**Background**

A consumer toy brand wants a remote-control lizard that drives on floors and climbs smooth indoor walls, for children of eight and over. A contract maker builds it. The character has a horned head, an armoured back with lit panes, a forked tongue, two wings posed by hand and clawed legs. The handset and charging cable are supplied separately.

**Goals**

- Climb painted walls, tiles and glass in any heading, also when lightly dusty.
- Travel at 0.2 m/s or more.
- Run 0.3 h on a wall per charge from one 3.7 V lithium cell, with the motors drawing about 5.5 W.
- Legs seem to walk and the head looks about while it drives.
- Survive a fall from 2 m onto a hard floor in any attitude.

**Constraints**

- 100,000 a year.
- Ex-works cost below 9 US dollars, without handset and cable.
- Fit a packing tray 280 mm long, 250 mm wide and 40 mm deep, however the limbs have stopped.
- No more than 110 g.
- Obey the brand's 2.4 GHz handset; charge at 5 V through a standard USB-C plug; an off position that a child can reach.
- Toy safety to EN 71-1, EN IEC 62115 and ASTM F963: no reachable moving blades, no sharp edges, and a cell that only a tool can reach.
- The maker is a general toy factory. It has electronics assembly, plastics and rubber moulding, sewing, pad printing, sheet-metal and wire work, die cutting and ultrasonic welding. Its regional suppliers offer motors, batteries, turned parts, die castings, magnets, textiles and packaging.

---

**What holds it to the wall**

The pieces add up to 94 g, and I allow 3 g for wires and the parts on the board. So I size the grip for 97 g, a weight of 0.95 N. With 0.2 N allowed for drag, the wheels must pull 1.15 N straight up. Silicone on clean paint gives a friction of about 0.8, so the driven wheels need at least 1.44 N of press.

Magnets don't hold on paint, and sticky tracks fail on dust. A propeller could push the toy against the wall, but for 1.44 N even a 50 mm disc needs T^1.5/√(2ρA) = 1.73/0.069 = 25 W, without losses. The motors have 5.5 W. So I use suction: a small fan draws air from under a skirt, and only the leak has to be pumped.

The lip encloses about 38 cm², of which I count 35. A 28 mm impeller at 35,000 rpm has a tip speed of 51 m/s. I expect about 890 Pa, a little over half of ½ρu², still to be tested. That gives 890 × 0.0035 = 3.1 N.

Wheels inside the skirt would allow more area, but their two slots of 4.8 by 15 mm would open up to 144 mm² into the sealed room. I put the skirt inside the wheels, so the slots don't leak.

The skirt must seal without carrying load. It is airtight cloth of 0.25 mm, formed hot, with a lip that slopes 12 degrees down to the wall and turns up at its edge to ride over joints. Foam tape of 0.5 mm holds it to the belly and leaves the edge room to lift. The load stays on two 20 mm tyres and a runner under the neck, 81 mm ahead of the axle.

The suction's centre lies 8.6 mm ahead of the axle. With the mass about 12 mm off the wall, the runner carries (3.1 × 8.6 − 0.95 × 12)/81 = 0.2 N head up and 0.5 N head down. The tyres keep at least 2.6 N and can pull 0.8 × 2.6 = 2.1 N.

**Wheels that drive, legs that pretend**

Legs that really stepped would lift the skirt. Two hidden wheels drive and steer by their difference in speed, while the claws swing clear of the surface, the front ones 2.4 mm and the rear ones 3.4 mm.

Each wheel needs 1.15 × 10/2 = 5.8 mN m, and I allow the left one 2 more for the limbs. A 7 by 16 mm coreless motor gives 0.17 mN m at 20,000 rpm. Three spur stages, 9:36, 9:36 and 9:45, make 80:1. At 65% efficiency that is 9 mN m at 250 rpm, or 0.26 m/s. A worm would hold the toy without power, but at 40% it would give only 5.4 mN m. With spur gears, gear friction and shorted motor leads must hold it; whether it creeps is to be tested.

A fourth motor for the limbs costs money, mass and current. Instead, an eccentric of 2 mm throw on the left axle moves a forked bar, which rocks an 8 mm lever on the shoulder yoke by asin(2/8) = 14.5 degrees each way, about four times a second. A diagonal link rocks the hip yoke the other way. A pin on the shoulder yoke turns the head about 10 degrees toward the stepping leg.

At stall the wheel's 40 mN m becomes 40/2 = 20 N at mid-stroke, and more near dead centre. There is no slip clutch: legs and tail are of a firm elastomer, Shore 95 A, and have to bend when a child holds them. One-piece limbs also save elbow and knee pins.

**Packing the body**

The 40 mm depth allows the fan motor, 8.5 by 20 mm, to stand upright with the impeller on its shaft; its top is at 29.6 mm. Its hood fits between the gearboxes and sends the air up round the bare can, which must lose about 1.9 W (3.7 × 1.2 W in, 0.7 mN m × 3,665 rad/s out). On a well-sealed wall only the leak's air passes it, so how hot it gets has to be worked out and measured. The inlet is two ring slots, 2.2 and 2.8 mm wide, crossed by six spokes, to keep fingers from the blades.

The cell, 32 by 20.5 by 10.3 mm and 600 mAh, lies in front between foam pads. The board lies behind the fan, with the USB-C socket and a three-position switch facing the belly. It carries the radio controller, motor drivers, charger and the lamps for the back.

A straight tail would make the toy about 325 mm long, so it arches and curls to the left. The wings turn on pegs through the shell. A squeezed O-ring holds each where it is set, over 24 degrees.

**Making 100,000**

At this volume moulds pay for almost every piece. ABS serves for shell, chassis, head, yokes and gearboxes, in walls of mostly 0.9 to 1.2 mm with about a degree of draft. SAN makes the eyes and windows, which must pass light. The bar and link are acetal and slide against ABS and a nylon crank; the output gears are acetal against nylon pinions. Axles and gear pins are cut from steel wire and knurled where they are pressed in.

One gearbox, turned over, serves both sides, which saves a set of moulds. Its lid is centred on the middle gear pin, and its other pin and dowel holes are slots pointing there, so uneven shrinkage doesn't jam it.

Motors, cell, connectors, switch, lamps, O-rings and 28 tapping screws of 1.7 by 5 mm are bought. The cell's power leads are AWG 22, the fan's AWG 24, those of the drive motors and eyes AWG 30. The eye leads are clipped to chassis and jaw, and cross the shoulder and neck in a slack bow.

Assembly goes upward from the chassis: both drives, fan unit, switch slider, board and cell; then jaw, legs, bar and link; then eye lamps, head and plugs. The shell closes it, and tape and skirt go on last. The four shell screws lie outside the skirt, so a cell can be changed without peeling it, though bar and link have to come off first.

**Does it meet the brief?**

- Floors: met on smooth level ones, where only the 0.2 N of drag is left. The inlet's spokes clear the floor by 0.6 mm, so joints and carpet are to be tested.
- Climbing, clean wall: 2.1 N of pull against 1.15 N by calculation; to be tested. Across the wall the weight also turns it about its wheels; that has to be worked out from where the mass lies along the body.
- Climbing, dusty wall: missed head down. At a friction of 0.42 the pull is 0.42 × 2.6 = 1.1 N, against 1.15 N. The fan has to build more than 890 Pa without more current, since the motors already draw the brief's 5.5 W. How much more must come from friction measured on dusty paint, and whether a better impeller can give it is to be tested.
- Speed: met at the motors' rated point, 0.26 m/s against 0.2 m/s; the left wheel needs 5.8 + 2 = 7.8 of its 9 mN m.
- Supply and power: met with the present fan, one 3.7 V cell and 3.7 × (1.2 + 2 × 0.15) = 5.55 W for the motors.
- Run time: 0.6 Ah/1.6 A, electronics included, is 0.38 h with the present fan, and 0.3 h once the cell has aged to 80%. A cell of 500 mAh would give 0.31 h new and only 0.25 h aged. To be tested, also with an aged cell.
- Walking legs and turning head: met, 14.5 and 10 degrees each way.
- Fall from 2 m: missed nose first. The fall brings 1.9 J; even over 10 mm of give that means 190 N on average, and I estimate that the neck post bears 45 N. The jaw must land on the broad nose of the chassis before the post takes the blow; whether the nose stands it has to be worked out and drop-tested, and the head may lose some swing. The model that follows still has the old neck and fan, and both hold up its release. Other attitudes, a wing tip first among them, are to be tested.
- Tray: met, about 245 mm long at the worst swing, under 220 mm wide and 36 mm high, against 280, 250 and 40 mm.
- Mass: met by estimate, 97 g against 110 g.
- Handset: the board has a 2.4 GHz controller; pairing is to be tested.
- USB-C charging: met, with a 5 V socket open at the belly and 0.67 A, where the cell takes 2 C, or 1.2 A. Off position: the switch is within reach on the belly, but its nub stands out only 0.4 mm; to be tested with children.
- Toy safety: to be tested. The inlet is guarded, the cell is behind screws, and the wings' leading edges carry a bead with a flat land.
- Cost: not costed; parts, moulds and labour have to be added up against the 9 dollars. The shared gearbox, the limbs driven from a wheel and the one-piece legs serve it.
- Volume: the processes suit 100,000 a year, but that isn't shown until mould cavities and assembly time are worked out.

Two more weak spots remain. In ABS a wing tip would bear an estimated 14 N, less than a hard knock, and snapped ABS leaves sharp edges. So the wings are moulded in the legs' elastomer. Folded to a radius of 5 mm, even the 4 mm at the bead stretches by 2/5 = 40%, and such an elastomer takes several times that. Whether the wings' pegs hold a screw has to be tested. And a jammed leg near dead centre loads the linkage above 20 N, so I rely on the legs' give. That stays open: the force at which a held leg bends through its whole swing has to be worked out against what crank, bar and yoke pins bear. If it is higher, the legs must be softer or the drive needs a slip clutch.

design.py (build123d, millimetres) builds the pieces and their assembly, and ends with product, the parts list, where each made piece names the folder of its shop programs. Its other words: bodies: what moves as one, the first standing still; joins: how the copies of a body hold; joints: a tree, each at 0 in the pose drawn; holds_by: the pair that keeps a setting, or hand, or load; stops: copies that meet at the end of a range; loops: pins that close a linkage; couples: gears, screws, belts and cables; rolls: how it runs on the floor; cables: drawn only; order: each copy with the way it comes from, and how far; show: about six seconds of the product at work; along: threaded on before the wire is fixed; limbs: a latch, tab or flap that bends as part of its piece; yearly: how many are made in a year; spec: the ratings, loads, sizes and flows of such a product; drives: what moves each axis. Part 1 of 3:

FILE: design.py
"""Wall-climbing remote-control lizard. The head points to -y, its left is +x, and the origin is on the floor under the fan."""
import math
from functools import cache

from build123d import *


SIDES = (1, -1)  # left, right
THIN_WALL, WALL, STIFF_WALL, RIB_ROOT = 0.9, 1.0, 1.2, 1.1
DRAFT = 1.0
SLOPE = math.tan(math.radians(DRAFT))
FINE = 0.7 * SLOPE  # draft of posts, bores and gearbox walls
SHUT_OFF = 4 * SLOPE  # the lean of faces beside which a mould's halves shut on each other
CORNER_R, ROOT_R = 0.5, 0.3  # inside corners between walls, and at the roots of ribs and bosses
PLAY = 0.2  # across a moulded pivot
FLOAT = 0.1  # at each end of a pivot
GRIP, PIN_GRIP, SOFT_GRIP = 0.04, 0.012, 0.25  # across a plug's fit, one on a knurled pin or shaft, and one in a soft piece
SEAT_LAND, GLUE_GAP = 2.8, 0.04  # the length over which a motor is centred in its cup, and the play across it

# Screws: 1.7 mm, thread-forming
SCREW_D, SCREW_L, WASHER_D, POST_WASHER_D = 1.7, 5, 5, 9
PILOT_D, CLEAR_D, BOSS_D, HEAD_ROOM_D, TOWER_D = 1.4, 1.9, 3.6, 3.8, 5.8

# Pivots and linkage
NECK_Y, SHOULDER_Y, HIP_Y = -81, -67, 60
SHOULDER_POSE = -4
POST_D, POST_SEAT_Z, HUB_D = 4.6, 3.5, 7.2
BEAM_W, BEAM_Z, BEAM_WALL, BEAM_NOSE, NOSE_ROOF = 11.4, 10, 1.6, 4, 1.4  # the channels that reach out to the posts; the corners of the nose stop a forced head
LEDGE, LEDGE_W = 9.5, 6  # the ledges that keep legs and tail on their keys
NECK_FLANGE = [(5, NECK_Y), (LEDGE, SHOULDER_Y - LEDGE_W / 2), (LEDGE, -56.6)]  # the front ledges run on as flanges that brace the neck
THROW, LEVER, NECK_LEVER = 2, 8, 6
PIN_D, NECK_PIN_D, NECK_PIN_Z = 3.4, 3.2, 11.4
NECK_POST_D, NECK_HUB_D, NECK_HUB_Z, NECK_FORK_Z = 7.5, 10.5, 16, 14.7
YOKE_Z0, YOKE_Z1, YOKE_W = 15.2, 17.6, 5.6
LINK_T, LINK_W, LINK_RIB, EYE_D = 1.2, 3.4, 1.8, 5.6
RING_D, RING_WALL, LINK_STAY = 11, 1.4, (-0.9, -10.5)  # the link's ring round the fan motor, and where a peg of the shell keeps the link from bowing
LINK_Z = YOKE_Z1 + FLOAT
PIN_TOP = LINK_Z + LINK_T + FLOAT
NECK_POST, YOKE_POST, POST_CORE_DROP = (NECK_POST_D, BEAM_Z, NECK_HUB_Z + FLOAT), (POST_D, POST_SEAT_Z, LINK_Z), 7.2  # size, seat and top; the yokes' posts are cored from below
POSTS = {NECK_Y: NECK_POST, SHOULDER_Y: YOKE_POST, HIP_Y: YOKE_POST}
KEY_Z, KEY_W, KEY_L, KEY_AT, KEY_COLLAR, ROOT_L = 10.5, 3.4, 5.6, 8.8, 2.8, 12.7  # the keys that carry legs and tail
GUIDE_X, GUIDES_Y, GUIDE_D = 10.3, (-11.4, 7.2), 4.4
FORK_X, FORK_T, FORK_Z = 21.25, 1.65, 6
PRONG = [(1.5, FORK_Z), (2.15, 9), (2.2, 11.2), (3.6, 16), (3.7, LINK_Z + LINK_T + LINK_RIB)]  # width and z

# Chassis: its left half at the top of the wall
CHASSIS = [(6.2, -60.4), (17.6, -50.6), (29, -28), (29, 22), (24, 36), (14.5, 46.5), (6.2, 52.6)]
FLOOR_Z, CHASSIS_Z, CHASSIS_WALL = 2.5, 17, 0.95
BELLY = FLOOR_Z - CHASSIS_WALL
CHASSIS_RIM = [(-100, CHASSIS_Z), (-46.4, CHASSIS_Z), (-45.4, 12.4), (34, 12.4), (36, 14.6), (100, 14.6)]
LUG = [(28.4, 28.6, -26.8, -22.2, 7.6), (28.2, 30.2, -27.2, -21.8, 10.6), (28.2, 30.3, -27.3, -21.7, 12.4), (29.1, 30.2, -27, -22.3, 14.8)]  # rises into the notch in the shell's rim: from and to in x and in y, at z
TOWERS, TOWER_Z = [(25.6, -25), (25.4, 19.8)], 10.6
INLET_D, INLET_SLOTS, SPOKES, SPOKE_W = 16, [(5.2, 8), (2, 4.2)], 6, 1.3  # the ring slots' radii
SPOKE = [(8.4, FLOOR_Z), (11.4, BELLY), (8, 0.6)]  # radius and z: the spokes are ribs under the belly
# It stands on its tyres and a runner under the neck. A glide under the hip catches it if it rears, before the skirt can lift.
RUNNER, RUNNER_W = [(-3.8, BELLY), (-1, 0), (0, 0), (3.8, BELLY)], 1.4  # y from the neck, and z
GLIDE_Y, GLIDE_Z = 63.4, 0.4

# Skirt: limp, airtight cloth, formed hot. Its flat is taped to the belly; its lip slopes down onto the wall, where the suction presses it on,
# and turns up again, so that it rides over joints and no edge can catch. The outline is the line on which it touches.
SKIRT, SKIRT_T, SKIRT_LAND, SKIRT_R = [(7.4, -57.4), (16.3, -49.7), (21.4, -39.6), (21.4, 35.8)], 0.25, 4, 1.5  # the land is the glued width
LIP_W, LIP_SLOPE, LIP_TOE, LIP_R = 4, 12, 50, 0.6  # the lip's width with its crease, and the angles down to the wall and up again
TAPE_T = 0.5  # closed-cell foam tape, which leaves the lip's edge so much room under the belly: the lip floats, and the load stays on the tyres
SKIRT_Z = BELLY - TAPE_T

# Wheel drives. Their pieces have z along the axle, measured from the lizard's middle, and x toward the motor.
WHEEL_D, WHEEL_W, WHEEL_X, RIM_D, BEAD, TYRE_STRETCH = 20, 4, 25.3, 16.6, 0.5, 0.2
AXLE_Z = WHEEL_D / 2
AXLE_D, AXLE_FROM, AXLE_L, GEAR_PIN_D, GEAR_PIN_L, SHAFT_D, PIN_POINT = 1.5, 14.8, 12.5, 1, 7, 1, 0.15
MODULE, PINION, WHEEL, OUTPUT, SHIFT, BACKLASH = 0.3, 9, 36, 45, 0.3, 0.02
GEAR_PLAY, DOWEL_PLAY = 0.06, 0.04  # across the bearings of gears and axle, and across the lid's holes for pins and dowels
SECOND_AT = MODULE * (PINION + OUTPUT) / 2 + BACKLASH
FIRST_AT = SECOND_AT + MODULE * (PINION + WHEEL) / 2 + BACKLASH
MOTOR_AT = 2 * FIRST_AT - SECOND_AT
GEAR_W, OUTPUT_W, GEAR_GAP, OUTPUT_Z = 1.3, 1.7, 0.3, 16.2
PINION_W = OUTPUT_W + GEAR_GAP
GEAR_RECESS, GEAR_RECESS_DEPTH = (1.8, 4), 0.4  # radii of the ring in a compound gear's face, in which the gate's stub lies sunk
SECOND_Z, FIRST_Z = OUTPUT_Z + PINION_W, OUTPUT_Z + PINION_W + GEAR_W + GEAR_GAP  # inner faces of the large wheels
CASE_Z, CASE_FLOOR_Z, LID_Z, BLISTER_Z = 14.8, 15.8, 19.9, 22.6
CASE_HALF = AXLE_Z - FLOOR_Z
CASE = [(-11.8, -3), (-7.6, -CASE_HALF), (26.6, -CASE_HALF), (28.3, -5.6), (28.3, 5.6), (26.6, CASE_HALF), (-7.6, CASE_HALF), (-11.8, 3)]
LID_SCREWS, LID_DOWELS, DOWEL_D = [(-9.6, 0), (25.8, 4.9)], [(-7.6, 5), (25.8, -4.9)], 1.4
LID_SLOT = 0.3  # the lid is centred on the middle gear pin; its holes for the other pin and the dowels are slots that point there, so much longer than wide
FIRST_PIN_Z, SECOND_PIN_Z = 15, 13.8
EARS_AT, EAR_W, EAR_T = (18.2, -13.6), 4.2, 1.6  # the lid's slotted ears, which are screwed to the chassis in line with the wheel
DRIVE_MOTOR_D, DRIVE_MOTOR_L, DRIVE_MOTOR_Z, MOTOR_CUP_Z = 7, 16, 18, 10
CRANK_D, CRANK_Z, CRANK_T = 6.8, 21.2, 1.9

# Suction unit
FAN_MOTOR_D, FAN_MOTOR_L, FAN_SHAFT_L = 8.5, 20, 5.2
IMPELLER_D, BLADES, BLADE_T, BLADE_Z, IMPELLER_Z = 28, 7, 1.1, 3.1, 6.8  # its disc has room under the hood to dish at speed
DECK_Z, DECK_HALF, FAN_CUP_Z, FAN_SCREW_Y, CLAMP_W, CLAMP_X = 8.6, 14.6, 16, 16.5, 3.6, 20.7
HOOD_Y, HOOD_Z, CHIMNEY_D, CHIMNEY_Z, FINS = 13.8, 13.3, 13.6, 17.5, 4
BULKHEADS_Y = (-15.7, 14.7)  # the inner faces of the chassis's walls before and behind the impeller

# Electrics
CELL, CELL_Y, PAD, PAD_T, PAD_R = (32, 20.5, 10.3), -39.5, (30, 14), 1, 2  # a 102030 pack with its protection circuit and sleeve
CELL_TOP = FLOOR_Z + PAD_T + CELL[2]
CRADLE_Z, CRADLE_PLAY, CELL_RIB, PAD_SQUEEZE = 9, 0.3, (13.4, 10), 0.3  # two ribs of the shell, at this x and so long, press the upper pad
BOARD = [(3.4, 19.6), (4.4, 14), (20.6, 14), (20.6, 35), (12.6, 44.4)]
BOARD_Z, BOARD_T, BOARD_HOLE, BOARD_SCREW, BOARD_REST = 9.1, 0.8, 2, (15.3, 36.6), (17.5, 26)
PIN_NOTCH_W, PIN_NOTCH_Z = 3.4, 6  # in the rear bulkhead, for the fan socket's front pin and its solder
BOARD_PROP = (9.3, 40.5, 32.6)  # where the shell backs the board against the push of a charging plug
USB_AT, USB_W, USB_T, USB_H = (7, 40.5), 8.9, 3.2, 7.5  # USB Type-C receptacle
SWITCH_AT, SWITCH, KNOB, KNOB_H, SWITCH_STEP = (-6.5, 40.5), (11, 4.2, 3.6), 1.6, 2.2, 2
NUB, NUB_PLAY = (3, 2.6), 0.6  # its slot is so much wider, and longer than the switch's travel needs
# Connectors: the socket's width, depth and height, the height with its plug, the pitch
JST_XH, JST_PH, PICOBLADE = (9.9, 5.75, 7, 9.8, 2.5), (5.9, 4.5, 6, 8, 2), (4.25, 3.2, 4.2, 5.6, 1.25)
SOCKETS = {"cell": (15.2, 17.2, 0, JST_XH), "fan": (6.95, 17, -90, JST_PH), "left motor": (-12, 17.2, 0, PICOBLADE), "right motor": (-17.6, 17.2, 0, PICOBLADE), "eyes": (-17.6, 22, 0, PICOBLADE)}
AWG22, AWG24, AWG28, AWG30 = 1.3, 1.1, 0.9, 0.6  # hook-up wire, over its insulation
LEAD_BEND, LEAD_X, LEAD_Z, NECK_LEAD_Z = 3.1, 17.6, 21.5, 20.2  # the bend's radius is in diameters
CLIP_Y, CLIP_W = -5.8, 1.3  # the jaw's clip for the eye leads

# Shell: corners of the left halves of its hump, its deck and the collar that covers both yokes
HUMP = [(0, -59, 21), (0, -43, 28.4), (0, -15, 33.6), (0, 6, 34), (0, 38, 33.8), (0, 50, 32.4), (0, 56, 21),
        (13, -42, 25), (19, -20, 25.2), (20.6, 6, 25.6), (13, 40, 32), (13, 49, 31.4), (17, 49, 27),
        (15.6, -46, 21), (23, -22, 21), (24, 6, 21), (24, 37, 21), (17, 52, 21), (0, -46, 12), (0, 40, 12)]
DECK, DECK_EDGE = [(13, -58), (30.8, -28), (30.8, 20), (27, 41), (16, 54)], (2.4, 1.8)
COLLAR, COLLAR_EDGE, COLLAR_RIDGE = [(6.4, -77.2), (13.6, -70.6), (13.6, 64), (6.6, 71)], (1.4, 1.2), [(0, -72, 23.4), (0, 66, 23.4)]
SHELL_FOOT, BAND_Z, COLLAR_Z, SHELF_Z = 10, 13, 18.8, 22
SHELL_RIM = [(-100, COLLAR_Z), (-46.5, COLLAR_Z), (-45, BAND_Z), (-30, BAND_Z), (-29, 15), (-22, 15), (-21, BAND_Z), (29, BAND_Z), (33, 18), (100, 18)]
# Armour plates: how far each stands proud, and its left half from the front
PLATES = [
    (0.7, [(0, -46), (12.4, -37), (17.6, -12), (19, 4), (18.4, 22), (15, 39), (9, 46), (0, 47)]),
    (1.5, [(0, -57.6), (12.6, -41.6), (8.6, -25), (5.6, -9), (0, -6)]),
    (2.3, [(0, -55.4), (6.6, -40.4), (4, -28), (0, -22)]),
]
FLANK_RIB = [(11.2, -49.4), (12.4, -50.2), (26.2, -26), (25.2, -24.8), (20.6, -27)]
HAUNCH = [(20.6, 17.2), (27.4, 15), (27.8, 21), (24.4, 40), (19, 46), (17.4, 45), (18.4, 36)]
HAUNCH_CORE = [(21.1, 22.5), (26.2, 22.5), (23.3, 39.4), (19.6, 43.4), (19.6, 36)]
RIB_PROUD, HAUNCH_PROUD = 0.8, 1.6
SPINES, SPINE_Y, SPINE_PITCH, SPINE_W, SPINE_Z = 5, -13, 11.6, 4.4, 36
PANES = [
    [(11, -19.4), (14.2, -12.4), (12, -8), (8, -2.6)],
    [(8, 4.4), (14.4, -3), (15, 2.6), (7.4, 11.4)],
    [(7.8, 16), (13.4, 8.8), (14, 13.6), (7.8, 22)],
    [(7.8, 26.6), (12.6, 20), (12.2, 30), (8.6, 34.4)],
]
PANE_PROUD, PANE_PLAY = 1, 0.15
VENTS, VENT_PITCH, VENT_W, VENT_Y = 5, 2.8, 1.6, (50.2, 52.6)  # in the back of the hump
CARRIER = [(6.2, -5), (9.8, -22), (11.6, -22), (15.4, -13), (16.6, 3), (13.6, 31), (7.6, 37), (6, 12)]

# Wings, about their pivots. They are of the legs' elastomer, so that a knock folds them. The camber's rows are y, and the x at which the droop begins and ends.
WING_X, WING_Y, WING_SWING = 26.5, -17, 24
WING_EDGE = [(-2.8, -1.6), (0, -3.8), (5, -5.4), (9.4, -5), (14.4, 2), (19.2, 14), (22.4, 27)]
WING_BACK = [(22.4, 27), (21.2, 27), (17, 20.6), (11.6, 19.6), (6.4, 22), (1.4, 15), (-2.8, 5), (-2.8, -1.6)]
WING_CAMBER, WING_LOW = [(-9, 5, 9), (2, 5.4, 16), (14, 5.6, 21.6), (30, 5.6, 26.4)], 14
# The bevelled plate on a wing's root: the corners of its foot and of its crown
WING_PLATE = [(-2.4, -1.3, 23.2), (0.1, -3.4, 23.2), (5, -5, 23.2), (9.2, -4.6, 20.4), (10.6, -2, 20.4), (9, 4.4, 22.6), (5.2, 11.6, 23.2), (0.4, 10.6, 23.2), (-2.4, 4.2, 23.2),
              (-1, -0.4, 25.2), (4.6, -1.4, 25.2), (8.2, -0.4, 24.2), (4.2, 7.4, 25), (-0.6, 4, 25.2)]
WING_T, WING_RIBS_Y = 1.1, (3, 8, 13)
WING_SPAR, SPAR_T = [(7, 2), (8.2, 2), (18.4, 17), (24, 28), (20.4, 28), (16.2, 17.6)], 2.4  # a rib under the blade, out to its tip
# A bead under the leading edge gives it a flat land: its outline, and y and z of the land
WING_BEAD, WING_LAND = [(10.6, -5.6), (16, -4), (20, 8), (16.4, 9.2), (14, 3.4), (11.7, -1.6), (9.5, -4)], [(-6, 20), (-3, 17.2), (10, 17.2)]
PEG_D, SLEEVE_Z, STOP_AT, STOP_D = 3.4, 19.6, 5.2, 2.6
FORK_RELIEF = 1.2  # the bevel on the corner of a wing's bearing, which clears the fork at the end of its stroke
O_RING_D, O_RING_T, PEG_Z = 3.5, 1, 18.8  # the screw in the peg's end squeezes an O-ring by a fifth, which holds the wing where it is set

# Head, about the neck pivot. A row is y, half width, top of the cheek, x and z of the brow, z on the centre line.
HEAD_ROWS = [
    (-37.7, 2.4, 12.6, 1, 14, 14.1), (-37.4, 5, 13.6, 2, 16.2, 16.3), (-36.8, 6.5, 14.2, 2.9, 17.4, 17.6), (-35.4, 7.9, 14.8, 4.3, 18.2, 18.5), (-31.6, 9.4, 15.8, 5.6, 19.3, 19.8),
    (-27, 11.3, 17.6, 7.2, 21.2, 21.4), (-23, 13.2, 20.4, 9.8, 24, 22.7), (-18, 14.8, 22.4, 12.2, 25.6, 23.9), (-11, 16.4, 23.8, 14.4, 26.3, 24.7),
    (-5, 17.5, 24.6, 15.8, 26.4, 25.1), (7, 19.2, 25.4, 17.8, 26.7, 25.1),
]
HEAD_FOOT, HEAD_LEAN, HEAD_BACK, HEAD_WALL = 2, 0.03, -5, 0.95
JAW_Z, LIP_Z, GUM_Z, GUM_Y = 3.6, 7, 9, -23.4
NAPE = [(HEAD_BACK - 0.7, 0), (HEAD_BACK + 0.5, 21.6), (7.6, 25.2), (20, 25.2)]  # it leans 3 degrees, since the mould's halves shut beside it
HORN_GAP = [(9.4, -4.4), (12, -3.6), (16.6, 9), (-1, 9), (-1, 2.8), (2.6, 2.8), (6.4, -0.6)]
# Crest scales: y and z of the point; y, z, half width and edge height at the peak; y of the heel
CREST = [(-20.4, 25, -11, 27.1, 7.8, 26.4, -8), (-11.5, 26.6, -4.4, 29, 7, 26.6, -1.6), (-8.5, 27.4, -0.6, 31.8, 4.6, 28, 2.4)]
NOSE_RIDGE = (-34, 19.1, -22, 23.9, 0.9, 23.3, -19)
CHEEK_BEAD = [(16.8, -7.3, 6), (17.65, -6.8, 6), (17.75, -6.1, 6), (17, -5.6, 6), (16.4, -6.8, 22), (17.05, -6.5, 21), (17.1, -6.1, 21), (16.5, -5.9, 22)]  # along the cheek's rear edge
TEETH = [(5, -37.4, 12), (7.9, -35.4, 55), (9.2, -32, 68), (10.6, -28.7, 67), (12, -25.4, 65)]  # the gaps between them: x, y, and how far from ahead each looks
TOOTH_W, TOOTH_H = 2.6, 1.3
EYE_X, EYE_Y, EYE_Z, EYE_TOE, EYE_TILT = 13.9, -18.6, 16.2, 19, 14
EYE_L, EYE_H, EYE_RIM, EYE_PROUD, EYE_SEAT, EYE_FLARE = 13.8, 9, 0.9, 0.9, -1.4, 0.28  # the hole flares so that a slide can leave it sideways
LAMP_D, LAMP_Z, LAMP_PITCH, LAMP_LEG = 3, -6.9, 2.5, 4
TONGUE, TONGUE_T = [(0, -26.2), (2.2, -26.6), (3.2, -29.4), (2.6, -33), (2.6, -38.4), (3.5, -44.6), (2.2, -45), (0, -41)], 1.7
HEAD_SCREWS_Y, HEAD_BOSS_D, JAW_RIB_END, JAW_WEB_W = (-29.4, -11.6), 3.4, (9.4, -20.4), 11.2

# Legs and tail are of a firm elastomer, Shore 95 A (about 60 MPa), so that they keep their shape and stay clear of the wall, yet give if they are held.
# Legs, about their yoke's pivot. A lobe's rows are x, y, half width, top of the side, top. A toe is its knuckle and its claw's tip.
FRONT_LOBES = [
    [(10.5, 0, 3.4, 12.4, 15), (13, -0.6, 6.4, 12.4, 16.6), (17.6, -0.8, 7.4, 12.6, 18.2), (21.6, -0.4, 7.4, 12.8, 17), (23.6, 0.8, 5.6, 13, 15.2)],
    [(19, 2.4, 4.4, 13.6, 14.8), (27, 5.6, 5.2, 13.6, 14.7), (35, 10, 5.2, 13.3, 14.4), (39.6, 13, 3.4, 11.8, 13.2)],
    [(38, 21.4, 2.2, 13.6, 15.6), (39, 18, 4, 12.6, 15.4), (41, 11, 6, 11.2, 13.8), (43.8, 3, 8.2, 10.2, 12.8), (46, -3.4, 8, 9.2, 11.6), (47, -6, 6.4, 8.4, 10.4)],
]
FRONT_SCALES = [
    [(19.6, 2.2, 2.8, 14.2, 17.6), (23.4, 5, 2.6, 14, 16.8), (27.4, 7.8, 1.2, 14, 15.2)],
    [(50.6, 4.6, 1, 11.2, 12), (51.9, 1.6, 1.6, 10, 11.6), (53, -2.4, 1, 8.4, 9.2)],
    [(29.6, 8.6, 1.4, 13.8, 14.8), (33, 10.6, 3.4, 14, 16.8), (37, 12.6, 3.2, 14, 16.6), (40, 14.2, 1.4, 13.4, 14.6)],
    [(47.2, 10.6, 1.2, 14, 15.2), (48.8, 7.4, 2.2, 11.6, 14.2), (50.8, 1.6, 1.4, 9.2, 10.8)],
]
FRONT_WRIST = (46, -3)
FRONT_TOES = [((39, -10.6), (32.8, -17.6)), ((43.2, -20), (40.6, -32.6)), ((50, -23.6), (54.8, -36.2)), ((57, -20.6), (61.8, -33)), ((58.6, -12.8), (67.4, -21.4))]
FRONT_SOLE, FRONT_PALM = [(-60, 2.4), (-36, 2.4), (-16, 2.6), (-9, 6.2), (60, 6.2)], (52, -2, 32, 5.8)  # palm: x, y, radius and height of its arch
REAR_LOBES = [
    [(10.5, 0, 3.4, 12.2, 15), (14, -1, 6, 11.8, 15.8), (24, -4.4, 6.6, 11.2, 15.6), (36, -9, 6.4, 10.4, 13.6), (43, -10.6, 5, 9.8, 12.2)],
    [(37, -8, 4, 9.8, 12.2), (45, -8.6, 6.2, 10.2, 13), (57, -6.2, 5.8, 10.2, 12.9)],
    [(51.4, -8.4, 5, 10.8, 14), (54.6, -7.6, 7.4, 10.4, 13.6), (63, -4.8, 6.4, 9.8, 12.2), (72, -2, 4.6, 8.8, 10.8)],
]
REAR_SCALES = [[(48.4, -3, 1, 13.8, 15), (52, -2.6, 2, 12, 14.4), (58, -1.4, 1.2, 10.2, 12)]]
REAR_WRIST = (69, -3)
REAR_TOES = [((71.4, -9.6), (73.6, -17.6)), ((80.6, -10.6), (89.6, -17.6)), ((85, -4.6), (97.6, -8.6)), ((88, 0.8), (101.4, 2.6)), ((83, 7), (94, 14))]
REAR_SOLE, REAR_PALM = [(-30, 5.4), (0, 5.4), (55, 5), (72, 4.2), (100, 3.4), (130, 3.4)], (76, 0, 23, 6.5)
REAR_LIFT = 1.2  # the rear toes reach further from their pivot, and stand so much higher than the front ones
LEG_WALL = 0.7
ROOT_RELIEF = (12.5, 4.8)  # where a leg's root is cut away over the chassis's ledge: to this x, and so far to each side
TOE_CORE, CLAW_CORE, CORED_TOE = (0.62, 0.9, 6.4, 2.8), (0.25, 0.5, 4.6, 2), 13  # from, to, top and width; shorter toes stay solid
# Along a toe and along a claw: how far, half width, top of the side, top
TOE_ROWS = [(0.12, 1.7, 7.2, 9.3), (0.6, 2.5, 5.6, 8.6), (0.92, 2.8, 4.8, 7.8), (1.12, 1.4, 4.4, 6)]
CLAW_ROWS = [(-0.06, 1.5, 4.6, 8), (0.25, 2.4, 3.9, 8), (0.65, 1.9, 3.4, 6.4), (1, 0.6, 3.1, 3.7)]

# Tail, about the hip pivot: its spine; half width, half height and half the web of its first and last segment; the share that the spade takes
TAIL_SPINE = [(0, 11, 13.4), (3.2, 17.2, 14), (10.4, 21.2, 16.4), (17.6, 24.6, 21), (25.4, 28.6, 26.4), (36.6, 32.2, 29), (49.6, 34.6, 27.8), (63, 35, 22), (80, 33, 14), (96.6, 29.2, 9), (113, 25, 5.2)]
TAIL_SEGMENTS, TAIL_CORED, TAIL_FIRST, TAIL_LAST, SPADE = 12, 11, (7, 9.2, 2.3), (3.4, 3.6, 1.3), 0.15
SPADE_CORE = (0.7, 0.5, 4.6)  # from, to and width
SPADE_ROWS = [(1, TAIL_LAST[2], 2.6), (0.88, 3.6, 3.2), (0.58, 5.4, 5.2), (0.3, 3.4, 3), (0, 0.7, 0.9)]


# ---------------------------------------------------------------- plain forms

def both_sides(half):
    """An outline or a set of corners from its left half."""
    return [*half, *[(-x, *rest) for x, *rest in reversed(half) if x]]


def sided(points, side):
    return [(side * x, y) for x, y in points]


def box(x0, y0, x1, y1):
    return [(x0, y0), (x1, y0), (x1, y1), (x0, y1)]


def inset(points, by):
    """A polygon with every side moved in."""
    ring = [Vector(p) for p in points]
    sense = math.copysign(1, sum(a.cross(b).Z for a, b in zip(ring, ring[1:] + ring[:1])))
    inward = [Vector(0, 0, sense).cross(b - a).normalized() for a, b in zip(ring, ring[1:] + ring[:1])]
    moved = [p + (m + n) * (by / (1 + m.dot(n))) for p, m, n in zip(ring, inward[-1:] + inward, inward)]
    return [(p.X, p.Y) for p in moved]


def prism(points, z0, z1, slope=SLOPE):
    """A drafted block that has this outline at z0 and narrows toward z1."""
    a, b = [(x, y, z0) for x, y in points], [(x, y, z1) for x, y in inset(points, slope * abs(z1 - z0))]
    sides = [(a[k - 1], a[k], b[k], b[k - 1]) for k in range(len(a))]
    return Solid(Shell([Face(Wire.make_polygon(corners)) for corners in (a, b, *sides)]))


def peg(x, y, z0, z1, d, slope=SLOPE):
    """A boss or a core pin from its root at z0 to its tip at z1, d across at the tip."""
    foot, length = Plane((x, y, z0), z_dir=(0, 0, z1 - z0)), abs(z1 - z0)
    return Solid.make_cone(d / 2 + slope * length, d / 2, length, foot) if slope else Solid.make_cylinder(d / 2, length, foot)


def rod(x, y, z0, z1, d):
    return peg(x, y, z0, z1, d, 0)


def oblong(a, b, z0, z1, d):
    """A core pin with round ends at a and b, from z0 up to its tip at z1, d wide at the tip."""
    with BuildPart() as pin:
        with BuildSketch(Plane.XY.offset(z0)):
            SlotCenterPoint(((a.X + b.X) / 2, (a.Y + b.Y) / 2), (b.X, b.Y), d + 2 * SLOPE * (z1 - z0))
        extrude(amount=z1 - z0, taper=DRAFT)
    return pin.solid()


def lead_in(x, y, z, way, d, size=0.25):
    """The chamfer at the mouth of a hole that runs from z up (way 1) or down (-1)."""
    return peg(x, y, z, z + way * (size + 0.05), d - 0.1, 1)


def under(profile, along="y", reach=150):
    """All that lies under a line of (y, z) or (x, z) points."""
    points = [*profile, (profile[-1][0], -30), (profile[0][0], -30)]
    if along == "y":
        return Solid.extrude(Face(Wire.make_polygon([(-reach, u, z) for u, z in points])), (2 * reach, 0, 0))
    return Solid.extrude(Face(Wire.make_polygon([(u, -reach, z) for u, z in points])), (0, 2 * reach, 0))


def cut(*tools):
    """Takes these solids from the piece that is being built."""
    add(list(tools), mode=Mode.SUBTRACT)


def inside_corners(part, z):
    """The edges along which walls, ribs and bosses meet a floor or a roof at z."""
    floors = [face for face in part.faces().filter_by(Plane.XY) if abs(face.center().Z - z) < 0.001]
    walls = {edge: face for face in part.faces() - floors for edge in face.edges()}
    return [edge for floor in floors for edge in floor.edges() if edge in walls and walls[edge].distance_to(edge @ 0.5 + floor.normal_at() * 0.02) < 0.01]


def rooted(bodies, z, radius=ROOT_R):
    """Ribs or bosses that stand on a floor at z, with their roots rounded."""
    with BuildPart() as ribs:
        add([*bodies, prism(box(-100, -100, 100, 100), z, z - WALL)])
        fillet(inside_corners(ribs, z), radius)
        split(bisect_by=Plane.XY.offset(z))
    return ribs.solids()


def pilot(x, y, z, depth):
    """Cuts a screw's pilot hole from z, upward for a positive depth."""
    cut(peg(x, y, z, z + depth, PILOT_D - 2 * FINE * abs(depth), FINE), lead_in(x, y, z, math.copysign(1, depth), PILOT_D, 0.2))


def motor_seat(x, floor, mouth, d):
    """Cuts the bore of a motor's cup: a straight land at the floor centres it, and the drafted rest takes the glue."""
    way = math.copysign(1, mouth - floor)
    cut(rod(x, 0, floor, mouth, d + GLUE_GAP), peg(x, 0, mouth, floor + way * SEAT_LAND, d + 2 * GLUE_GAP), lead_in(x, 0, mouth, -way, d + 0.2, 0.2))


def lead_fork(x, y, foot, bed, gap, top):
    """A post with a notch, on whose bed leads lie clear of what moves."""
    half = gap / 2 + WALL
    return prism(box(x - half, y - 0.6, x + half, y + 0.6), foot, top) - prism(box(x - gap / 2, y - 2, x + gap / 2, y + 2), top, bed, 0)


def fin(profile, thick):
    """An upright plate on the centre line, from its outline in y and z."""
    return Solid.extrude(Face(Wire.make_polygon([(-thick / 2, y, z) for y, z in profile])), (thick, 0, 0))


def mirrored(part):
    with BuildPart() as other:
        add(part)
        mirror(about=Plane.YZ, mode=Mode.REPLACE)
    return other.part


def eased(rows, count):
    """Rows at even steps, on curves that pass through the given ones and never overshoot them."""
    steps = [math.dist(a, b) for a, b in zip(rows, rows[1:])]
    rates = [[(v - u) / h for u, v in zip(a, b)] for a, b, h in zip(rows, rows[1:], steps)]
    slopes = [rates[0], *([2 * p * q / (p + q) if p * q > 0 else 0 for p, q in zip(a, b)] for a, b in zip(rates, rates[1:])), rates[-1]]
    out = []
    for i in range(count):
        s, k = i * sum(steps) / (count - 1), 0
        while k < len(steps) - 1 and s > steps[k]:
            s, k = s - steps[k], k + 1
        t, h = s / steps[k], steps[k]
        out.append([(1 + 2 * t) * (1 - t) ** 2 * a + t * (1 - t) ** 2 * h * p + t * t * (3 - 2 * t) * b + t * t * (t - 1) * h * q
                    for a, b, p, q in zip(rows[k], rows[k + 1], slopes[k], slopes[k + 1])])
    return out


def scale_body(point, point_z, peak, peak_z, half, edge_z, heel, foot):
    """A pointed scale with a ridge, its point to the front."""
    rows = [(point, 0.4, point_z, point_z + 0.2, 1), (peak, half, edge_z, peak_z, 0), (heel, half * 0.55, edge_z - 0.6, edge_z + 0.3, -1)]
    corners = [(x, y + lean * 3 * SLOPE * (z - foot), z) for y, w, edge, top, lean in rows for x, z in ((w + 4 * SLOPE * (edge - foot), foot), (w, edge), (0, top))]
    return hull(both_sides(corners))


@cache
def _hull(corners):
    with BuildPart() as solid:
        ConvexPolyhedron(corners)
    return solid.solid()


def hull(corners, wall=0.0):
    """The faceted solid over these corners; with wall, the room under its facets, of which the upright ones are a little thicker."""
    solid = _hull(tuple(corners))
    for face in solid.faces() if wall else ():
        if face.normal_at().Z > 0:
            solid = solid.split(Plane(face).offset(-wall * (1.15 if face.normal_at().Z < 0.2 else 1)), Keep.BOTTOM)
    return solid


# ---------------------------------------------------------------- shell, windows and wings

def roofed(half, edge, ridge=()):
    """Corners of an upright band with a bevel up to the shelf."""
    outline, (drop, back) = both_sides(half), edge
    levels = [(SHELL_FOOT, 0), (SHELF_Z - drop, 0.25), (SHELF_Z, 0.25 + back)]
    return [*((x, y, z) for z, by in levels for x, y in inset(outline, by)), *ridge]


@cache
def hump(wall=0.0):
    return hull(both_sides(HUMP), wall)


@cache
def deck(wall=0.0):
    return hull(roofed(DECK, DECK_EDGE), wall)


def shell_bodies(wall=0.0):
    """Hump, deck, collar and the plates on the hump; with wall, the rooms under them."""
    plates = [hump(wall).translate((0, 0, proud)) & prism(inset(both_sides(half), wall), SHELF_Z - 1.5, 40, 2 * SLOPE) for proud, half in PLATES]
    if wall:  # the haunches are hollow too
        plates += [body.translate((0, 0, HAUNCH_PROUD)) & prism(inset(sided(HAUNCH_CORE, side), wall - THIN_WALL), SHELF_Z - 1.5, 40) for side in SIDES for body in (hump(wall), deck(wall))]
    return [hump(wall), deck(wall), hull(roofed(COLLAR, COLLAR_EDGE, COLLAR_RIDGE), wall), *plates]


def pane_holes(side, by=0.0):
    return [prism(inset(sided(pane, side), by), SHELF_Z, 40, 0) for pane in PANES]


def wing_stop_slot(side):
    """The arc in which a wing's stop pin runs."""
    with BuildPart() as slot:
        with BuildSketch(Plane.XY.offset(SLEEVE_Z)):
            with BuildLine():
                arc = CenterArc((side * WING_X, WING_Y), STOP_AT, 90 - WING_SWING / 2, WING_SWING)
            SlotArc(arc, STOP_D + FLOAT)
        extrude(amount=SHELF_Z + 0.8 - SLEEVE_Z)
    return slot.part


def lead_notch():
    """Where the eye leads leave the collar."""
    return prism(box(-2.6, COLLAR[0][1] - 1, 2.6, COLLAR[0][1] + 2.4), COLLAR_Z - 1, NECK_LEAD_Z + 0.8)


def make_shell():
    with BuildPart() as shell:
        add(shell_bodies())
        for side in SIDES:
            for outline, proud in ((FLANK_RIB, RIB_PROUD), (HAUNCH, HAUNCH_PROUD)):
                add([body.translate((0, 0, proud)) & prism(sided(outline, side), SHELF_Z - 0.8, 40, 2 * SLOPE) for body in (hump(), deck())])
        for k in range(SPINES):
            y = SPINE_Y + k * SPINE_PITCH
            add(scale_body(y, SPINE_Z - 1.4, y + SPINE_PITCH - 1, SPINE_Z, SPINE_W / 2, SPINE_Z - 1.2, y + SPINE_PITCH + 2, SPINE_Z - 4))
        cut(*shell_bodies(THIN_WALL), under(SHELL_RIM))
        with BuildSketch(Plane.XY.offset(SHELF_Z)):
            with Locations((0, sum(VENT_Y) / 2)), GridLocations(VENT_PITCH, 0, VENTS, 1):
                Rectangle(VENT_W, VENT_Y[1] - VENT_Y[0])
        extrude(amount=SPINE_Z - SHELF_Z, mode=Mode.SUBTRACT)
        cut(lead_notch())
        for side in SIDES:
            cut(*pane_holes(side))
            for x, y in sided(TOWERS, side):
                add(peg(x, y, SHELF_Z - WALL / 2, TOWER_Z, BOSS_D - 0.2, FINE))
                pilot(x, y, TOWER_Z, 8)
            *corners, (x, y) = box(WING_X - 3.6, WING_Y - 3, WING_X + 5, WING_Y + STOP_AT + STOP_D - 0.1)
            add(prism(sided([*corners, (x + FORK_RELIEF, y), (x, y - FORK_RELIEF)], side), SHELF_Z - WALL / 2, SLEEVE_Z) & deck(WALL / 2))  # the wing's bearing
            cut(rod(side * WING_X, WING_Y, SLEEVE_Z, SHELF_Z + 1, PEG_D + PLAY), lead_in(side * WING_X, WING_Y, SHELF_Z, -1, PEG_D + PLAY, 0.3), wing_stop_slot(side))
            (x, long), root = CELL_RIB, (THIN_WALL + 0.25) / 2
            add(prism(sided(box(x - root, CELL_Y - long / 2, x + root, CELL_Y + long / 2), side), SHELF_Z + 5, CELL_TOP + PAD_T - PAD_SQUEEZE, 0.55 * SLOPE) & hump(THIN_WALL / 2).fuse(deck(THIN_WALL / 2)))
        add(peg(*BOARD_PROP, BOARD_Z + BOARD_T + FLOAT, 2.2, FINE))
        add(peg(*LINK_STAY, SPINE_Z, LINK_Z + LINK_T + LINK_RIB + PLAY, 2.2, FINE) & hump(THIN_WALL / 2).translate((0, 0, PLATES[1][0])))
    return shell.part


def carrier_roof(wall):
    """The underside of the plate that holds the windows, wall under its top."""
    return hump(wall).translate((0, 0, PLATES[0][0]))


@cache
def make_left_window():
    with BuildPart() as window:
        add(carrier_roof(THIN_WALL) & prism(CARRIER, SHELF_Z, 40, 0))
        add([hump().translate((0, 0, PANE_PROUD)) & pane for pane in pane_holes(1, PANE_PLAY)])
        cut(carrier_roof(THIN_WALL + WALL))
    return window.part


def make_right_window():
    return mirrored(make_left_window())


@cache
def wing_body(wall=0.0):
    """The surface over which a wing is curved; with wall, that much under its top."""
    sections = []
    for y, flat, out in WING_CAMBER:
        top, out = SHELF_Z + 0.3 + WING_T - wall, out + WING_T - wall
        droop = Edge.make_bezier((flat, y, top), (flat + (out - flat) * 0.55, y, top), (out - (out - flat) * 0.12, y, (top + WING_LOW) / 2), (out, y, WING_LOW))
        sections.append(Wire([droop, *Wire.make_polygon([(out, y, WING_LOW), (out + 1, y, 5), (-9, y, 5), (-9, y, top), (flat, y, top)], close=False).edges()]))
    return Solid.make_loft(sections)


@cache
def make_left_wing():
    stop = Vector(STOP_AT, 0).rotate(Axis.Z, 90 + WING_SWING / 2)
    with BuildPart() as wing:
        with BuildSketch(Plane.XY.offset(WING_LOW - 2)):
            with BuildLine():
                Spline(*WING_EDGE)
                Line(*WING_BACK[:2])
                Spline(*WING_BACK[1:5])
                Polyline(*WING_BACK[4:])
            make_face()
        extrude(amount=15)
        add(wing_body(), mode=Mode.INTERSECT)
        add(hull(WING_PLATE))
        for y in WING_RIBS_Y:
            add(wing_body().translate((0, 0, 0.5)) & prism([(9.6, y + 2), (13 + y * 0.36, y + 0.6), (13.4 + y * 0.36, y + 1.8), (9.6, y + 3.6)], WING_LOW, 30, 0))
        bead = prism(WING_BEAD, SHELF_Z + 2, WING_LOW) - under(WING_LAND)
        cut(wing_body(WING_T) - prism(WING_SPAR, SHELF_Z + 2, WING_LOW - 2) - bead, wing_body(SPAR_T))
        add([rod(0, 0, SHELF_Z + 1, SHELF_Z, PEG_D + 2), rod(stop.X, stop.Y, SHELF_Z + 1, SLEEVE_Z, STOP_D), peg(0, 0, SHELF_Z, PEG_Z, PEG_D - 0.06, 0.55 * SLOPE)])
        pilot(0, 0, PEG_Z, SCREW_L + 0.5)
    return wing.part


def make_right_wing():
    return mirrored(make_left_wing())


# ---------------------------------------------------------------- head

@cache
def head_body(wall=0.0):
    """Snout, cheeks and brows; with wall, the room inside."""
    rows = HEAD_ROWS
    if wall:
        inner = [(1.2, 0.45), (0.95, 0.7), (0.5, 1.05), (0.2, 1.1), *[(0, 1.15)] * 5]  # how much of the wall goes into y, and into the other sizes
        rows = [(y + wall * a, w - wall * b, c - wall * b / 2, bx - wall * b * 0.4, bz - wall * b, z - wall * b) for (y, w, c, bx, bz, z), (a, b) in zip(rows[1:], inner)]
        rows[-1] = (HEAD_BACK - 0.5 - wall, rows[-1][1] - 0.3, *rows[-1][2:])
    sections = []
    for y, half, cheek, brow_x, brow_z, centre in eased(rows, 22):
        lean = HEAD_LEAN * max(min((-y - 20) / 15, 1), -0.5 * bool(wall))
        at = lambda x, z: Vector(x, y + lean * (z - LIP_Z), z)
        foot, top = HEAD_FOOT - wall, half - HEAD_LEAN * (cheek - LIP_Z)
        wide = half + HEAD_LEAN * (LIP_Z - foot)
        edges = [Edge.make_line(at(-wide, foot), at(wide, foot))]
        for s in SIDES:
            edges += [Edge.make_line(at(s * wide, foot), at(s * top, cheek)),
                      Edge.make_bezier(at(s * top, cheek), at(s * (top - 0.1), cheek + (brow_z - cheek) * 0.55), at(s * (brow_x + (top - brow_x) * 0.55), brow_z), at(s * brow_x, brow_z)),
                      Edge.make_bezier(at(s * brow_x, brow_z), at(s * brow_x * 0.75, brow_z), at(s * brow_x * 0.5, centre), at(0, centre))]
        sections.append(Wire(edges))
    return Solid.make_loft(sections)


def eye_plane(side):
    """On the cheek: z looks out, and x points to the eye's rear corner."""
    toe, tilt = math.radians(EYE_TOE), math.radians(EYE_TILT)
    back = Vector(side * math.sin(toe), math.cos(toe), 0) * math.cos(tilt) + Vector(0, 0, math.sin(tilt))
    return Plane((side * EYE_X, EYE_Y, EYE_Z), x_dir=back, z_dir=(side * math.cos(toe), -math.sin(toe), 0))


def almonds(*levels, ruled=True):
    """A loft through the eye's outline, blunt in front and pointed behind; a level is how much larger it is, and its z."""
    wires = []
    for grow, z in levels:
        a, b = EYE_L / 2 + grow, (EYE_H / 2 + grow) * 4 / 3
        wires.append(Wire([Edge.make_bezier((-a, 0, z), (-a * 0.95, s * b, z), (a * 0.5, s * b, z), (a + grow * 0.3, 0, z)) for s in SIDES]))
    return Solid.make_loft(wires, ruled)


def eye_taper(z0, z1, grow=0.0):
    """The tapered hole in the cheek, or the plug of the eye that is glued into it."""
    return almonds(*((grow + EYE_FLARE * (z - EYE_PROUD), z) for z in (z0, z1)))


def eye_seat(side):
    """The pad inside the cheek that gives an eye's hole an even depth."""
    out = eye_plane(side).z_dir
    middle, along = eye_plane(side).origin + out * (EYE_SEAT + 0.1), Vector(-out.Y, out.X) * (EYE_L / 2 + 1.6)
    return prism([tuple(p)[:2] for p in (middle - along, middle + along, middle + along + out * 4, middle - along + out * 4)], EYE_Z + 11, GUM_Z + 0.5, FINE).translate(out * (-11 * FINE))


def mouth_gaps():
    """The gaps between the teeth and over the tongue, and the opening for the neck."""
    gaps = [prism(box(-2.9, -39, 2.9, -35), LIP_Z - 1, LIP_Z + TONGUE_T), prism(box(-6.4, HEAD_BACK - 3, 6.4, HEAD_BACK + 3), HEAD_FOOT, 21.4, 2 * SLOPE)]
    for side in SIDES:
        for x, y, look in TEETH:
            across = Plane.XZ.rotated((0, 0, side * look)).offset(-1.6)
            wedge = across * Face(Wire.make_polygon([(-TOOTH_W / 2 - 0.1, -0.1), (TOOTH_W / 2 + 0.1, -0.1), (0, TOOTH_H)]))
            gaps.append(Solid.extrude(wedge, across.z_dir * 2.6).translate((side * x, y, LIP_Z)))
    return gaps


def crest_hollow(wall):
    point, point_z, peak, peak_z, half, edge_z, heel = CREST[-1]
    return scale_body(point + 1.5 * wall, point_z - 1 - wall, peak - wall / 2, peak_z - 1.6 * wall, half - wall, edge_z - wall, heel - 1.4 * wall, 20)


def make_head():
    with BuildPart() as head:
        add(head_body())
        for side in SIDES:
            cut(prism(sided(HORN_GAP, side), 20, 30, -0.08))
            add([eye_plane(side) * almonds((EYE_RIM + 0.75, -1), (EYE_RIM, EYE_PROUD)), hull([(side * x, y, z) for x, y, z in CHEEK_BEAD])])
        for row in CREST:
            add(scale_body(*row, 21))
        add(scale_body(*NOSE_RIDGE, 16))
        inside = [peg(0, y, 28, LIP_Z, HEAD_BOSS_D, FINE) for y in HEAD_SCREWS_Y] + [eye_seat(1), eye_seat(-1)]
        cut(head_body(HEAD_WALL).cut(*inside))
        cut(crest_hollow(WALL), under(NAPE), under([(-50, LIP_Z), (10, LIP_Z)]))
        cut(*mouth_gaps())
        for y in HEAD_SCREWS_Y:
            pilot(0, y, LIP_Z, 7)
        cut(*(eye_plane(side) * eye_taper(-2, 2) for side in SIDES))
    return head.part


def jaw_outline(by, z):
    """The line of the lip, so much further in."""
    nose, corner, back = HEAD_ROWS[0][0] + by, HEAD_ROWS[4], HEAD_ROWS[-2]
    edges, tip = [], HEAD_ROWS[0][1]
    for s in SIDES:
        a, b = Vector(s * (corner[1] - by), corner[0] + 0.35 * by, z), Vector(s * (back[1] - by), HEAD_BACK - 0.2 - by, z)
        edges += [Edge.make_bezier((s * tip, nose, z), (s * (corner[1] - 1.6 - by), nose, z), a - Vector(s * 1.3, 3.3), a),
                  Edge.make_bezier(a, a + Vector(s * 3.3, 8.4), b - Vector(s * 1.5, 9.4), b)]
    return Wire([Edge.make_line((-tip, nose, z), (tip, nose, z)), *edges, Edge.make_line(b, (-b.X, b.Y, z))])


def beam_room():
    """Where the nose of the chassis stands under the jaw's hub."""
    return prism(box(-10, HEAD_BACK - 0.3, 10, 40), LIP_Z, BEAM_Z + FLOAT)


def web_taper():
    """The web that carries the jaw's hub, seen from ahead."""
    return under(both_sides([(JAW_WEB_W / 2 - SHUT_OFF * (z - LIP_Z), z) for z in (JAW_Z, NECK_HUB_Z + 1)]), "x")


def lamp_saddle(side):
    """A post of the jaw, with a notch in which a lamp lies behind its eye."""
    eye, slot = eye_plane(side), LAMP_D + GLUE_GAP
    at = eye.origin + eye.z_dir * (LAMP_Z + 1.7)
    with BuildPart() as saddle:
        add(prism(box(-0.62, -slot / 2 - 1.15, 0.62, slot / 2 + 1.15), JAW_Z + WALL / 2, EYE_Z + 1, FINE))
        with BuildSketch(Plane.YZ):
            SlotCenterPoint((0, EYE_Z + 2), (0, EYE_Z), slot)
        extrude(amount=1, both=True, mode=Mode.SUBTRACT)
    return Location((at.X, at.Y, 0), -side * EYE_TOE) * saddle.part


def make_jaw():
    slot, fork_end = (NECK_PIN_D + PLAY) / 2, SHOULDER_Y - NECK_Y - NECK_LEVER + 1.6
    half, web, floor, (rib_x, rib_y) = NECK_HUB_D / 2, HEAD_BACK - 1.7, JAW_Z + WALL / 2, JAW_RIB_END
    with BuildPart() as jaw:
        add(Solid.make_loft([jaw_outline(by, z) for by, z in ((1.2, JAW_Z), (0.6, JAW_Z + 0.4), (0.25, JAW_Z + 1.2), (0.1, LIP_Z))], ruled=True))
        add(Solid.make_loft([jaw_outline(1.42, LIP_Z), jaw_outline(1.48, GUM_Z)]) & prism(box(-20, -45, 20, GUM_Y), LIP_Z - 1, GUM_Z + 1))  # the gum behind the teeth
        cut(Solid.make_loft([jaw_outline(2.6, JAW_Z + WALL), jaw_outline(2.5, GUM_Z + 1)]), prism(box(-2.9, -40, 2.9, -33), GUM_Z + 1, LIP_Z))
        cut(Solid.make_loft([jaw_outline(1.4, JAW_Z + WALL), jaw_outline(1.0, LIP_Z + 1)]) & prism(box(-20, GUM_Y + 0.5, 20, 0), LIP_Z + 2, JAW_Z))
        fillet(inside_corners(jaw, JAW_Z + WALL), CORNER_R)
        for y in HEAD_SCREWS_Y:
            add(rooted([peg(0, y, floor, LIP_Z, TOWER_D)], JAW_Z + WALL))
            cut(peg(0, y, JAW_Z, LIP_Z - 1.1, HEAD_ROOM_D), rod(0, y, JAW_Z, LIP_Z, CLEAR_D))
        # The hub stands on a web and two ribs, and carries the fork for the yoke's pin
        blocks = prism(box(-8, web, 8, 0), LIP_Z, NECK_HUB_Z) - beam_room(), prism(box(-8, web, 8, web + 0.8), LIP_Z, floor, -SLOPE)
        add([*(block & web_taper() for block in blocks), peg(0, 0, BEAM_Z + FLOAT, NECK_HUB_Z, NECK_HUB_D - 0.2)])
        for side in SIDES:
            rib = prism(sided([(half - 1.7, web + 0.6), (rib_x - 0.7, rib_y), (rib_x + 0.7, rib_y), (half - 0.3, web + 0.6)], side), floor, NECK_HUB_Z, FINE)
            add(rooted([rib & under([(rib_y, JAW_Z + 2), (web + 0.6, NECK_HUB_Z - 0.2)])], JAW_Z + WALL))
            add(prism(sided([(slot, 1), (half - 0.3, 1), (slot + 1.3, fork_end), (slot, fork_end)], side), BEAM_Z + FLOAT, NECK_FORK_Z, FINE))
        add([lamp_saddle(1), lamp_saddle(-1), lead_fork(0, CLIP_Y, NECK_HUB_Z, NECK_LEAD_Z - AWG30 / 2, CLIP_W, NECK_LEAD_Z + 0.9)])
        cut(post(0, *NECK_POST, PLAY), lead_in(0, 0, BEAM_Z + FLOAT, 1, NECK_POST_D + PLAY))
    return jaw.part


def make_eye():
    edge, play = EYE_PROUD - 0.2, 0.02
    with BuildPart() as eye:
        add(eye_taper(EYE_SEAT, edge, -play))
        add(almonds((EYE_FLARE * (edge - EYE_PROUD) - play, edge), (-0.9, 1.6), (-2.2, 2.2), (-3.8, 2.45), ruled=False))
        cut(almonds((-1.6, EYE_SEAT), (-1.65, 0.3)))
    return eye.part

def make_tongue():
    with BuildPart() as tongue:
        with BuildSketch(Plane.XY.offset(LIP_Z)) as outline:
            Polygon(*reversed(both_sides(TONGUE)), align=None)
            fillet(outline.vertices(), 0.45)
            with Locations((0, HEAD_SCREWS_Y[0])):
                Circle((HEAD_BOSS_D - SOFT_GRIP) / 2, mode=Mode.SUBTRACT)  # on the head's front boss
        extrude(amount=TONGUE_T, dir=(0, 0, 1))
        fillet(tongue.faces().sort_by(Axis.Z)[-1].outer_wire().edges(), 0.4)
    return tongue.part


# ---------------------------------------------------------------- legs and tail

def lobe(rows, full=0.8, wall=0.0):
    """A muscle, toe or claw: upright sides under an arch (full: 1 round, 0 ridged). With wall: the hollow under it."""
    rows = eased(rows, 7)
    sections = []
    for k, (x, y, half, side, top) in enumerate(rows):
        ahead = (Vector(rows[min(k + 1, 6)][:2]) - Vector(rows[max(k - 1, 0)][:2])).normalized()
        middle, end = Vector(x, y) + ahead * (1.3 * wall * (1 - k / 3)), (k == 0) - (k == 6)
        half, side, top = half - wall, side - wall / 2, top - wall
        at = lambda across, z: middle + Vector(-ahead.Y, ahead.X) * across + ahead * (end * SLOPE * z) + Vector(0, 0, z)
        foot, crown = half + SLOPE * side, side + (top - side) * 4 / 3
        arch = Edge.make_bezier(at(half, side), at(half * full, crown), at(-half * full, crown), at(-half, side))
        sections.append(Wire([arch, *Wire.make_polygon([at(-half, side), at(-foot, -wall), at(foot, -wall), at(half, side)], close=False).edges()]))
    return Solid.make_loft(sections)


def along(a, b, rows, lift=0.0):
    """A lobe's rows on the line from a to b."""
    return [(a[0] + (b[0] - a[0]) * t, a[1] + (b[1] - a[1]) * t, half, side + lift, top + lift) for t, half, side, top in rows]


def key_block(turn, z0, z1, grow=0.0):
    """The flat key of a yoke, its socket, or the root of a limb round it; it narrows from z0 to z1."""
    with BuildPart() as key:
        with BuildSketch(Plane.XY.offset(z0)):
            with PolarLocations(KEY_AT, 1, turn):
                SlotOverall(KEY_L + grow, KEY_W + grow)
        extrude(amount=z1 - z0, taper=0.7 * DRAFT)
    return key.part


def leg_sole(rear):
    """What lies under a left leg."""
    (x, y, radius, high), (reach, half) = REAR_PALM if rear else FRONT_PALM, ROOT_RELIEF
    return [under(REAR_SOLE, "x") if rear else under(FRONT_SOLE), prism(box(-reach, -half, reach, half), KEY_Z, 0, -SHUT_OFF), Solid.make_cone(radius, radius * 0.45, high - 1, Plane((x, y, 1)))]


def leg_hollows(rear, wall):
    beyond_root = prism(box(ROOT_L + wall, -60, 120, 60), -5, 30)
    first, *rest = (lobe(rows, wall=wall) for rows in (REAR_LOBES if rear else FRONT_LOBES))
    return [first & beyond_root, *rest]


def toe_hollows(rear, grow=0.0):
    """The pockets under toes and claws."""
    wrist, toes = (REAR_WRIST, REAR_TOES) if rear else (FRONT_WRIST, FRONT_TOES)
    spans = [span for knuckle, tip in toes if math.dist(wrist, knuckle) > CORED_TOE for span in ((wrist, knuckle, TOE_CORE), (knuckle, tip, CLAW_CORE))]
    return [oblong(*(Vector(a) * (1 - t) + Vector(b) * t for t in (start, end)), 0, top + rear * REAR_LIFT + grow, wide + 2 * grow) for a, b, (start, end, top, wide) in spans]


@cache
def leg(rear):
    lobes, wrist, toes = (REAR_LOBES + REAR_SCALES, REAR_WRIST, REAR_TOES) if rear else (FRONT_LOBES + FRONT_SCALES, FRONT_WRIST, FRONT_TOES)
    with BuildPart() as limb:
        for rows in lobes:
            add(lobe(rows))
        for knuckle, tip in toes:
            add(lobe(along(wrist, knuckle, TOE_ROWS, rear * REAR_LIFT)))
            add(lobe(along(knuckle, tip, CLAW_ROWS, rear * REAR_LIFT), 0.1))
        add(key_block(0, KEY_Z - 1, YOKE_Z0, KEY_COLLAR))
        for hollow in leg_hollows(rear, LEG_WALL) + toe_hollows(rear) + leg_sole(rear):
            cut(hollow)
        cut(key_block(0, YOKE_Z0, KEY_Z - 1, -SOFT_GRIP), prism(box(0, -4, ROOT_L, 4), YOKE_Z0, YOKE_Z0 + 5, -SLOPE))
    return limb.part


def make_left_front_leg():
    return leg(False)


def make_right_front_leg():
    return mirrored(leg(False))


def make_left_rear_leg():
    return leg(True)


def make_right_rear_leg():
    return mirrored(leg(True))


@cache
def tail_spine():
    return Edge.make_spline([Vector(p) for p in TAIL_SPINE])


def tail_frame(t):
    """The spine's point at t of its length, and the level direction across it."""
    ahead = tail_spine().tangent_at(t)
    return tail_spine().position_at(t), Vector(ahead.Y, -ahead.X).normalized()


def tail_rows():
    """How far along the spine, half width and half height, at each edge of each segment."""
    rows, pitch = [], (1 - SPADE) / TAIL_SEGMENTS
    for k in range(TAIL_SEGMENTS):
        half, high, web = (a + (b - a) * k / (TAIL_SEGMENTS - 1) for a, b in zip(TAIL_FIRST, TAIL_LAST))
        grown = min(0.45 + 0.35 * k, 1)  # the first lies under the shell
        half, high = half * max(grown, 0.6), high * grown
        rows += [((k + t) * pitch, w, high * h) for t, w, h in ((0, web, 0.78), (0.12, half * 0.72, 0.84), (0.74, half, 1), (0.86, web, 0.82))]
    return rows + [(1 - SPADE * t, half, high) for t, half, high in SPADE_ROWS]


def tail_hollows(grow=0.0):
    """The pockets that core out the thick segments and the spade from below."""
    pockets = []
    for t, half, high in tail_rows()[6:4 * TAIL_CORED:4]:
        middle, across = tail_frame(t - 0.25 * (1 - SPADE) / TAIL_SEGMENTS)
        reach, level = across * (0.2 * half), 1 - tail_spine().tangent_at(t).Z ** 2  # shorter where the tail is steep
        pockets.append(oblong(middle - reach, middle + reach, middle.Z - 2 * high, middle.Z + 0.26 * high + grow, 0.68 * half * level + 2 * grow))
    (a, _), (b, _) = (tail_frame(1 - SPADE * t) for t in SPADE_CORE[:2])
    pockets.append(oblong(a, b, a.Z - 10, b.Z + 1.4 + grow, SPADE_CORE[2] + 2 * grow))
    return pockets


def make_tail():
    sections = []
    for t, half, high in tail_rows():
        middle, across = tail_frame(t)
        sections.append(Wire([Edge.make_bezier(middle + across * half, middle + across * half * full + Vector(0, 0, rise), middle - across * half * full + Vector(0, 0, rise), middle - across * half)
                              for full, rise in ((0.15, high * 4 / 3), (0.5, -high))]))
    with BuildPart() as tail:
        add(Solid.make_loft(sections, ruled=True))
        cut(*tail_hollows())
        add(key_block(90, KEY_Z, YOKE_Z0, KEY_COLLAR))
        cut(key_block(90, YOKE_Z0, KEY_Z - 1, -SOFT_GRIP), prism(box(-4, 0, 4, ROOT_L), YOKE_Z0, YOKE_Z0 + 5, -SLOPE))
    return tail.part


# ---------------------------------------------------------------- chassis and suction unit

def post(y, d, seat, top, grow=0.0):
    """A pivot post, d across at its seat, or the bore that runs on it."""
    return peg(0, y, seat, top, d + grow - 2 * FINE * (top - seat), FINE)


def post_hollows(grow=0.0):
    """What cores out the posts, and the nose under the neck's on both sides of the runner."""
    x, y = BEAM_W / 2 - BEAM_WALL + grow, BEAM_NOSE - 1.35 + grow
    return [*(prism(sided(box(RUNNER_W / 2 - 2 * grow, NECK_Y - y, x, NECK_Y + y), side), BELLY, BEAM_Z - NOSE_ROOF + grow) for side in SIDES),
            *(peg(0, y, BELLY, LINK_Z - POST_CORE_DROP + grow, POST_D - 2 * STIFF_WALL - 0.2 + 2 * grow, FINE) for y in (SHOULDER_Y, HIP_Y))]


def ledges():
    """The outlines of the ledges under the roots of the legs and the tail."""
    half = LEDGE_W / 2
    return [both_sides(NECK_FLANGE), box(-LEDGE, HIP_Y - half, LEDGE, HIP_Y + half), box(-half, HIP_Y, half, HIP_Y + LEDGE)]


def chassis_body(wall=0.0):
    """The tub; with wall, the room in it."""
    return prism(inset(both_sides(CHASSIS), wall), CHASSIS_Z, FLOOR_Z if wall else BELLY)
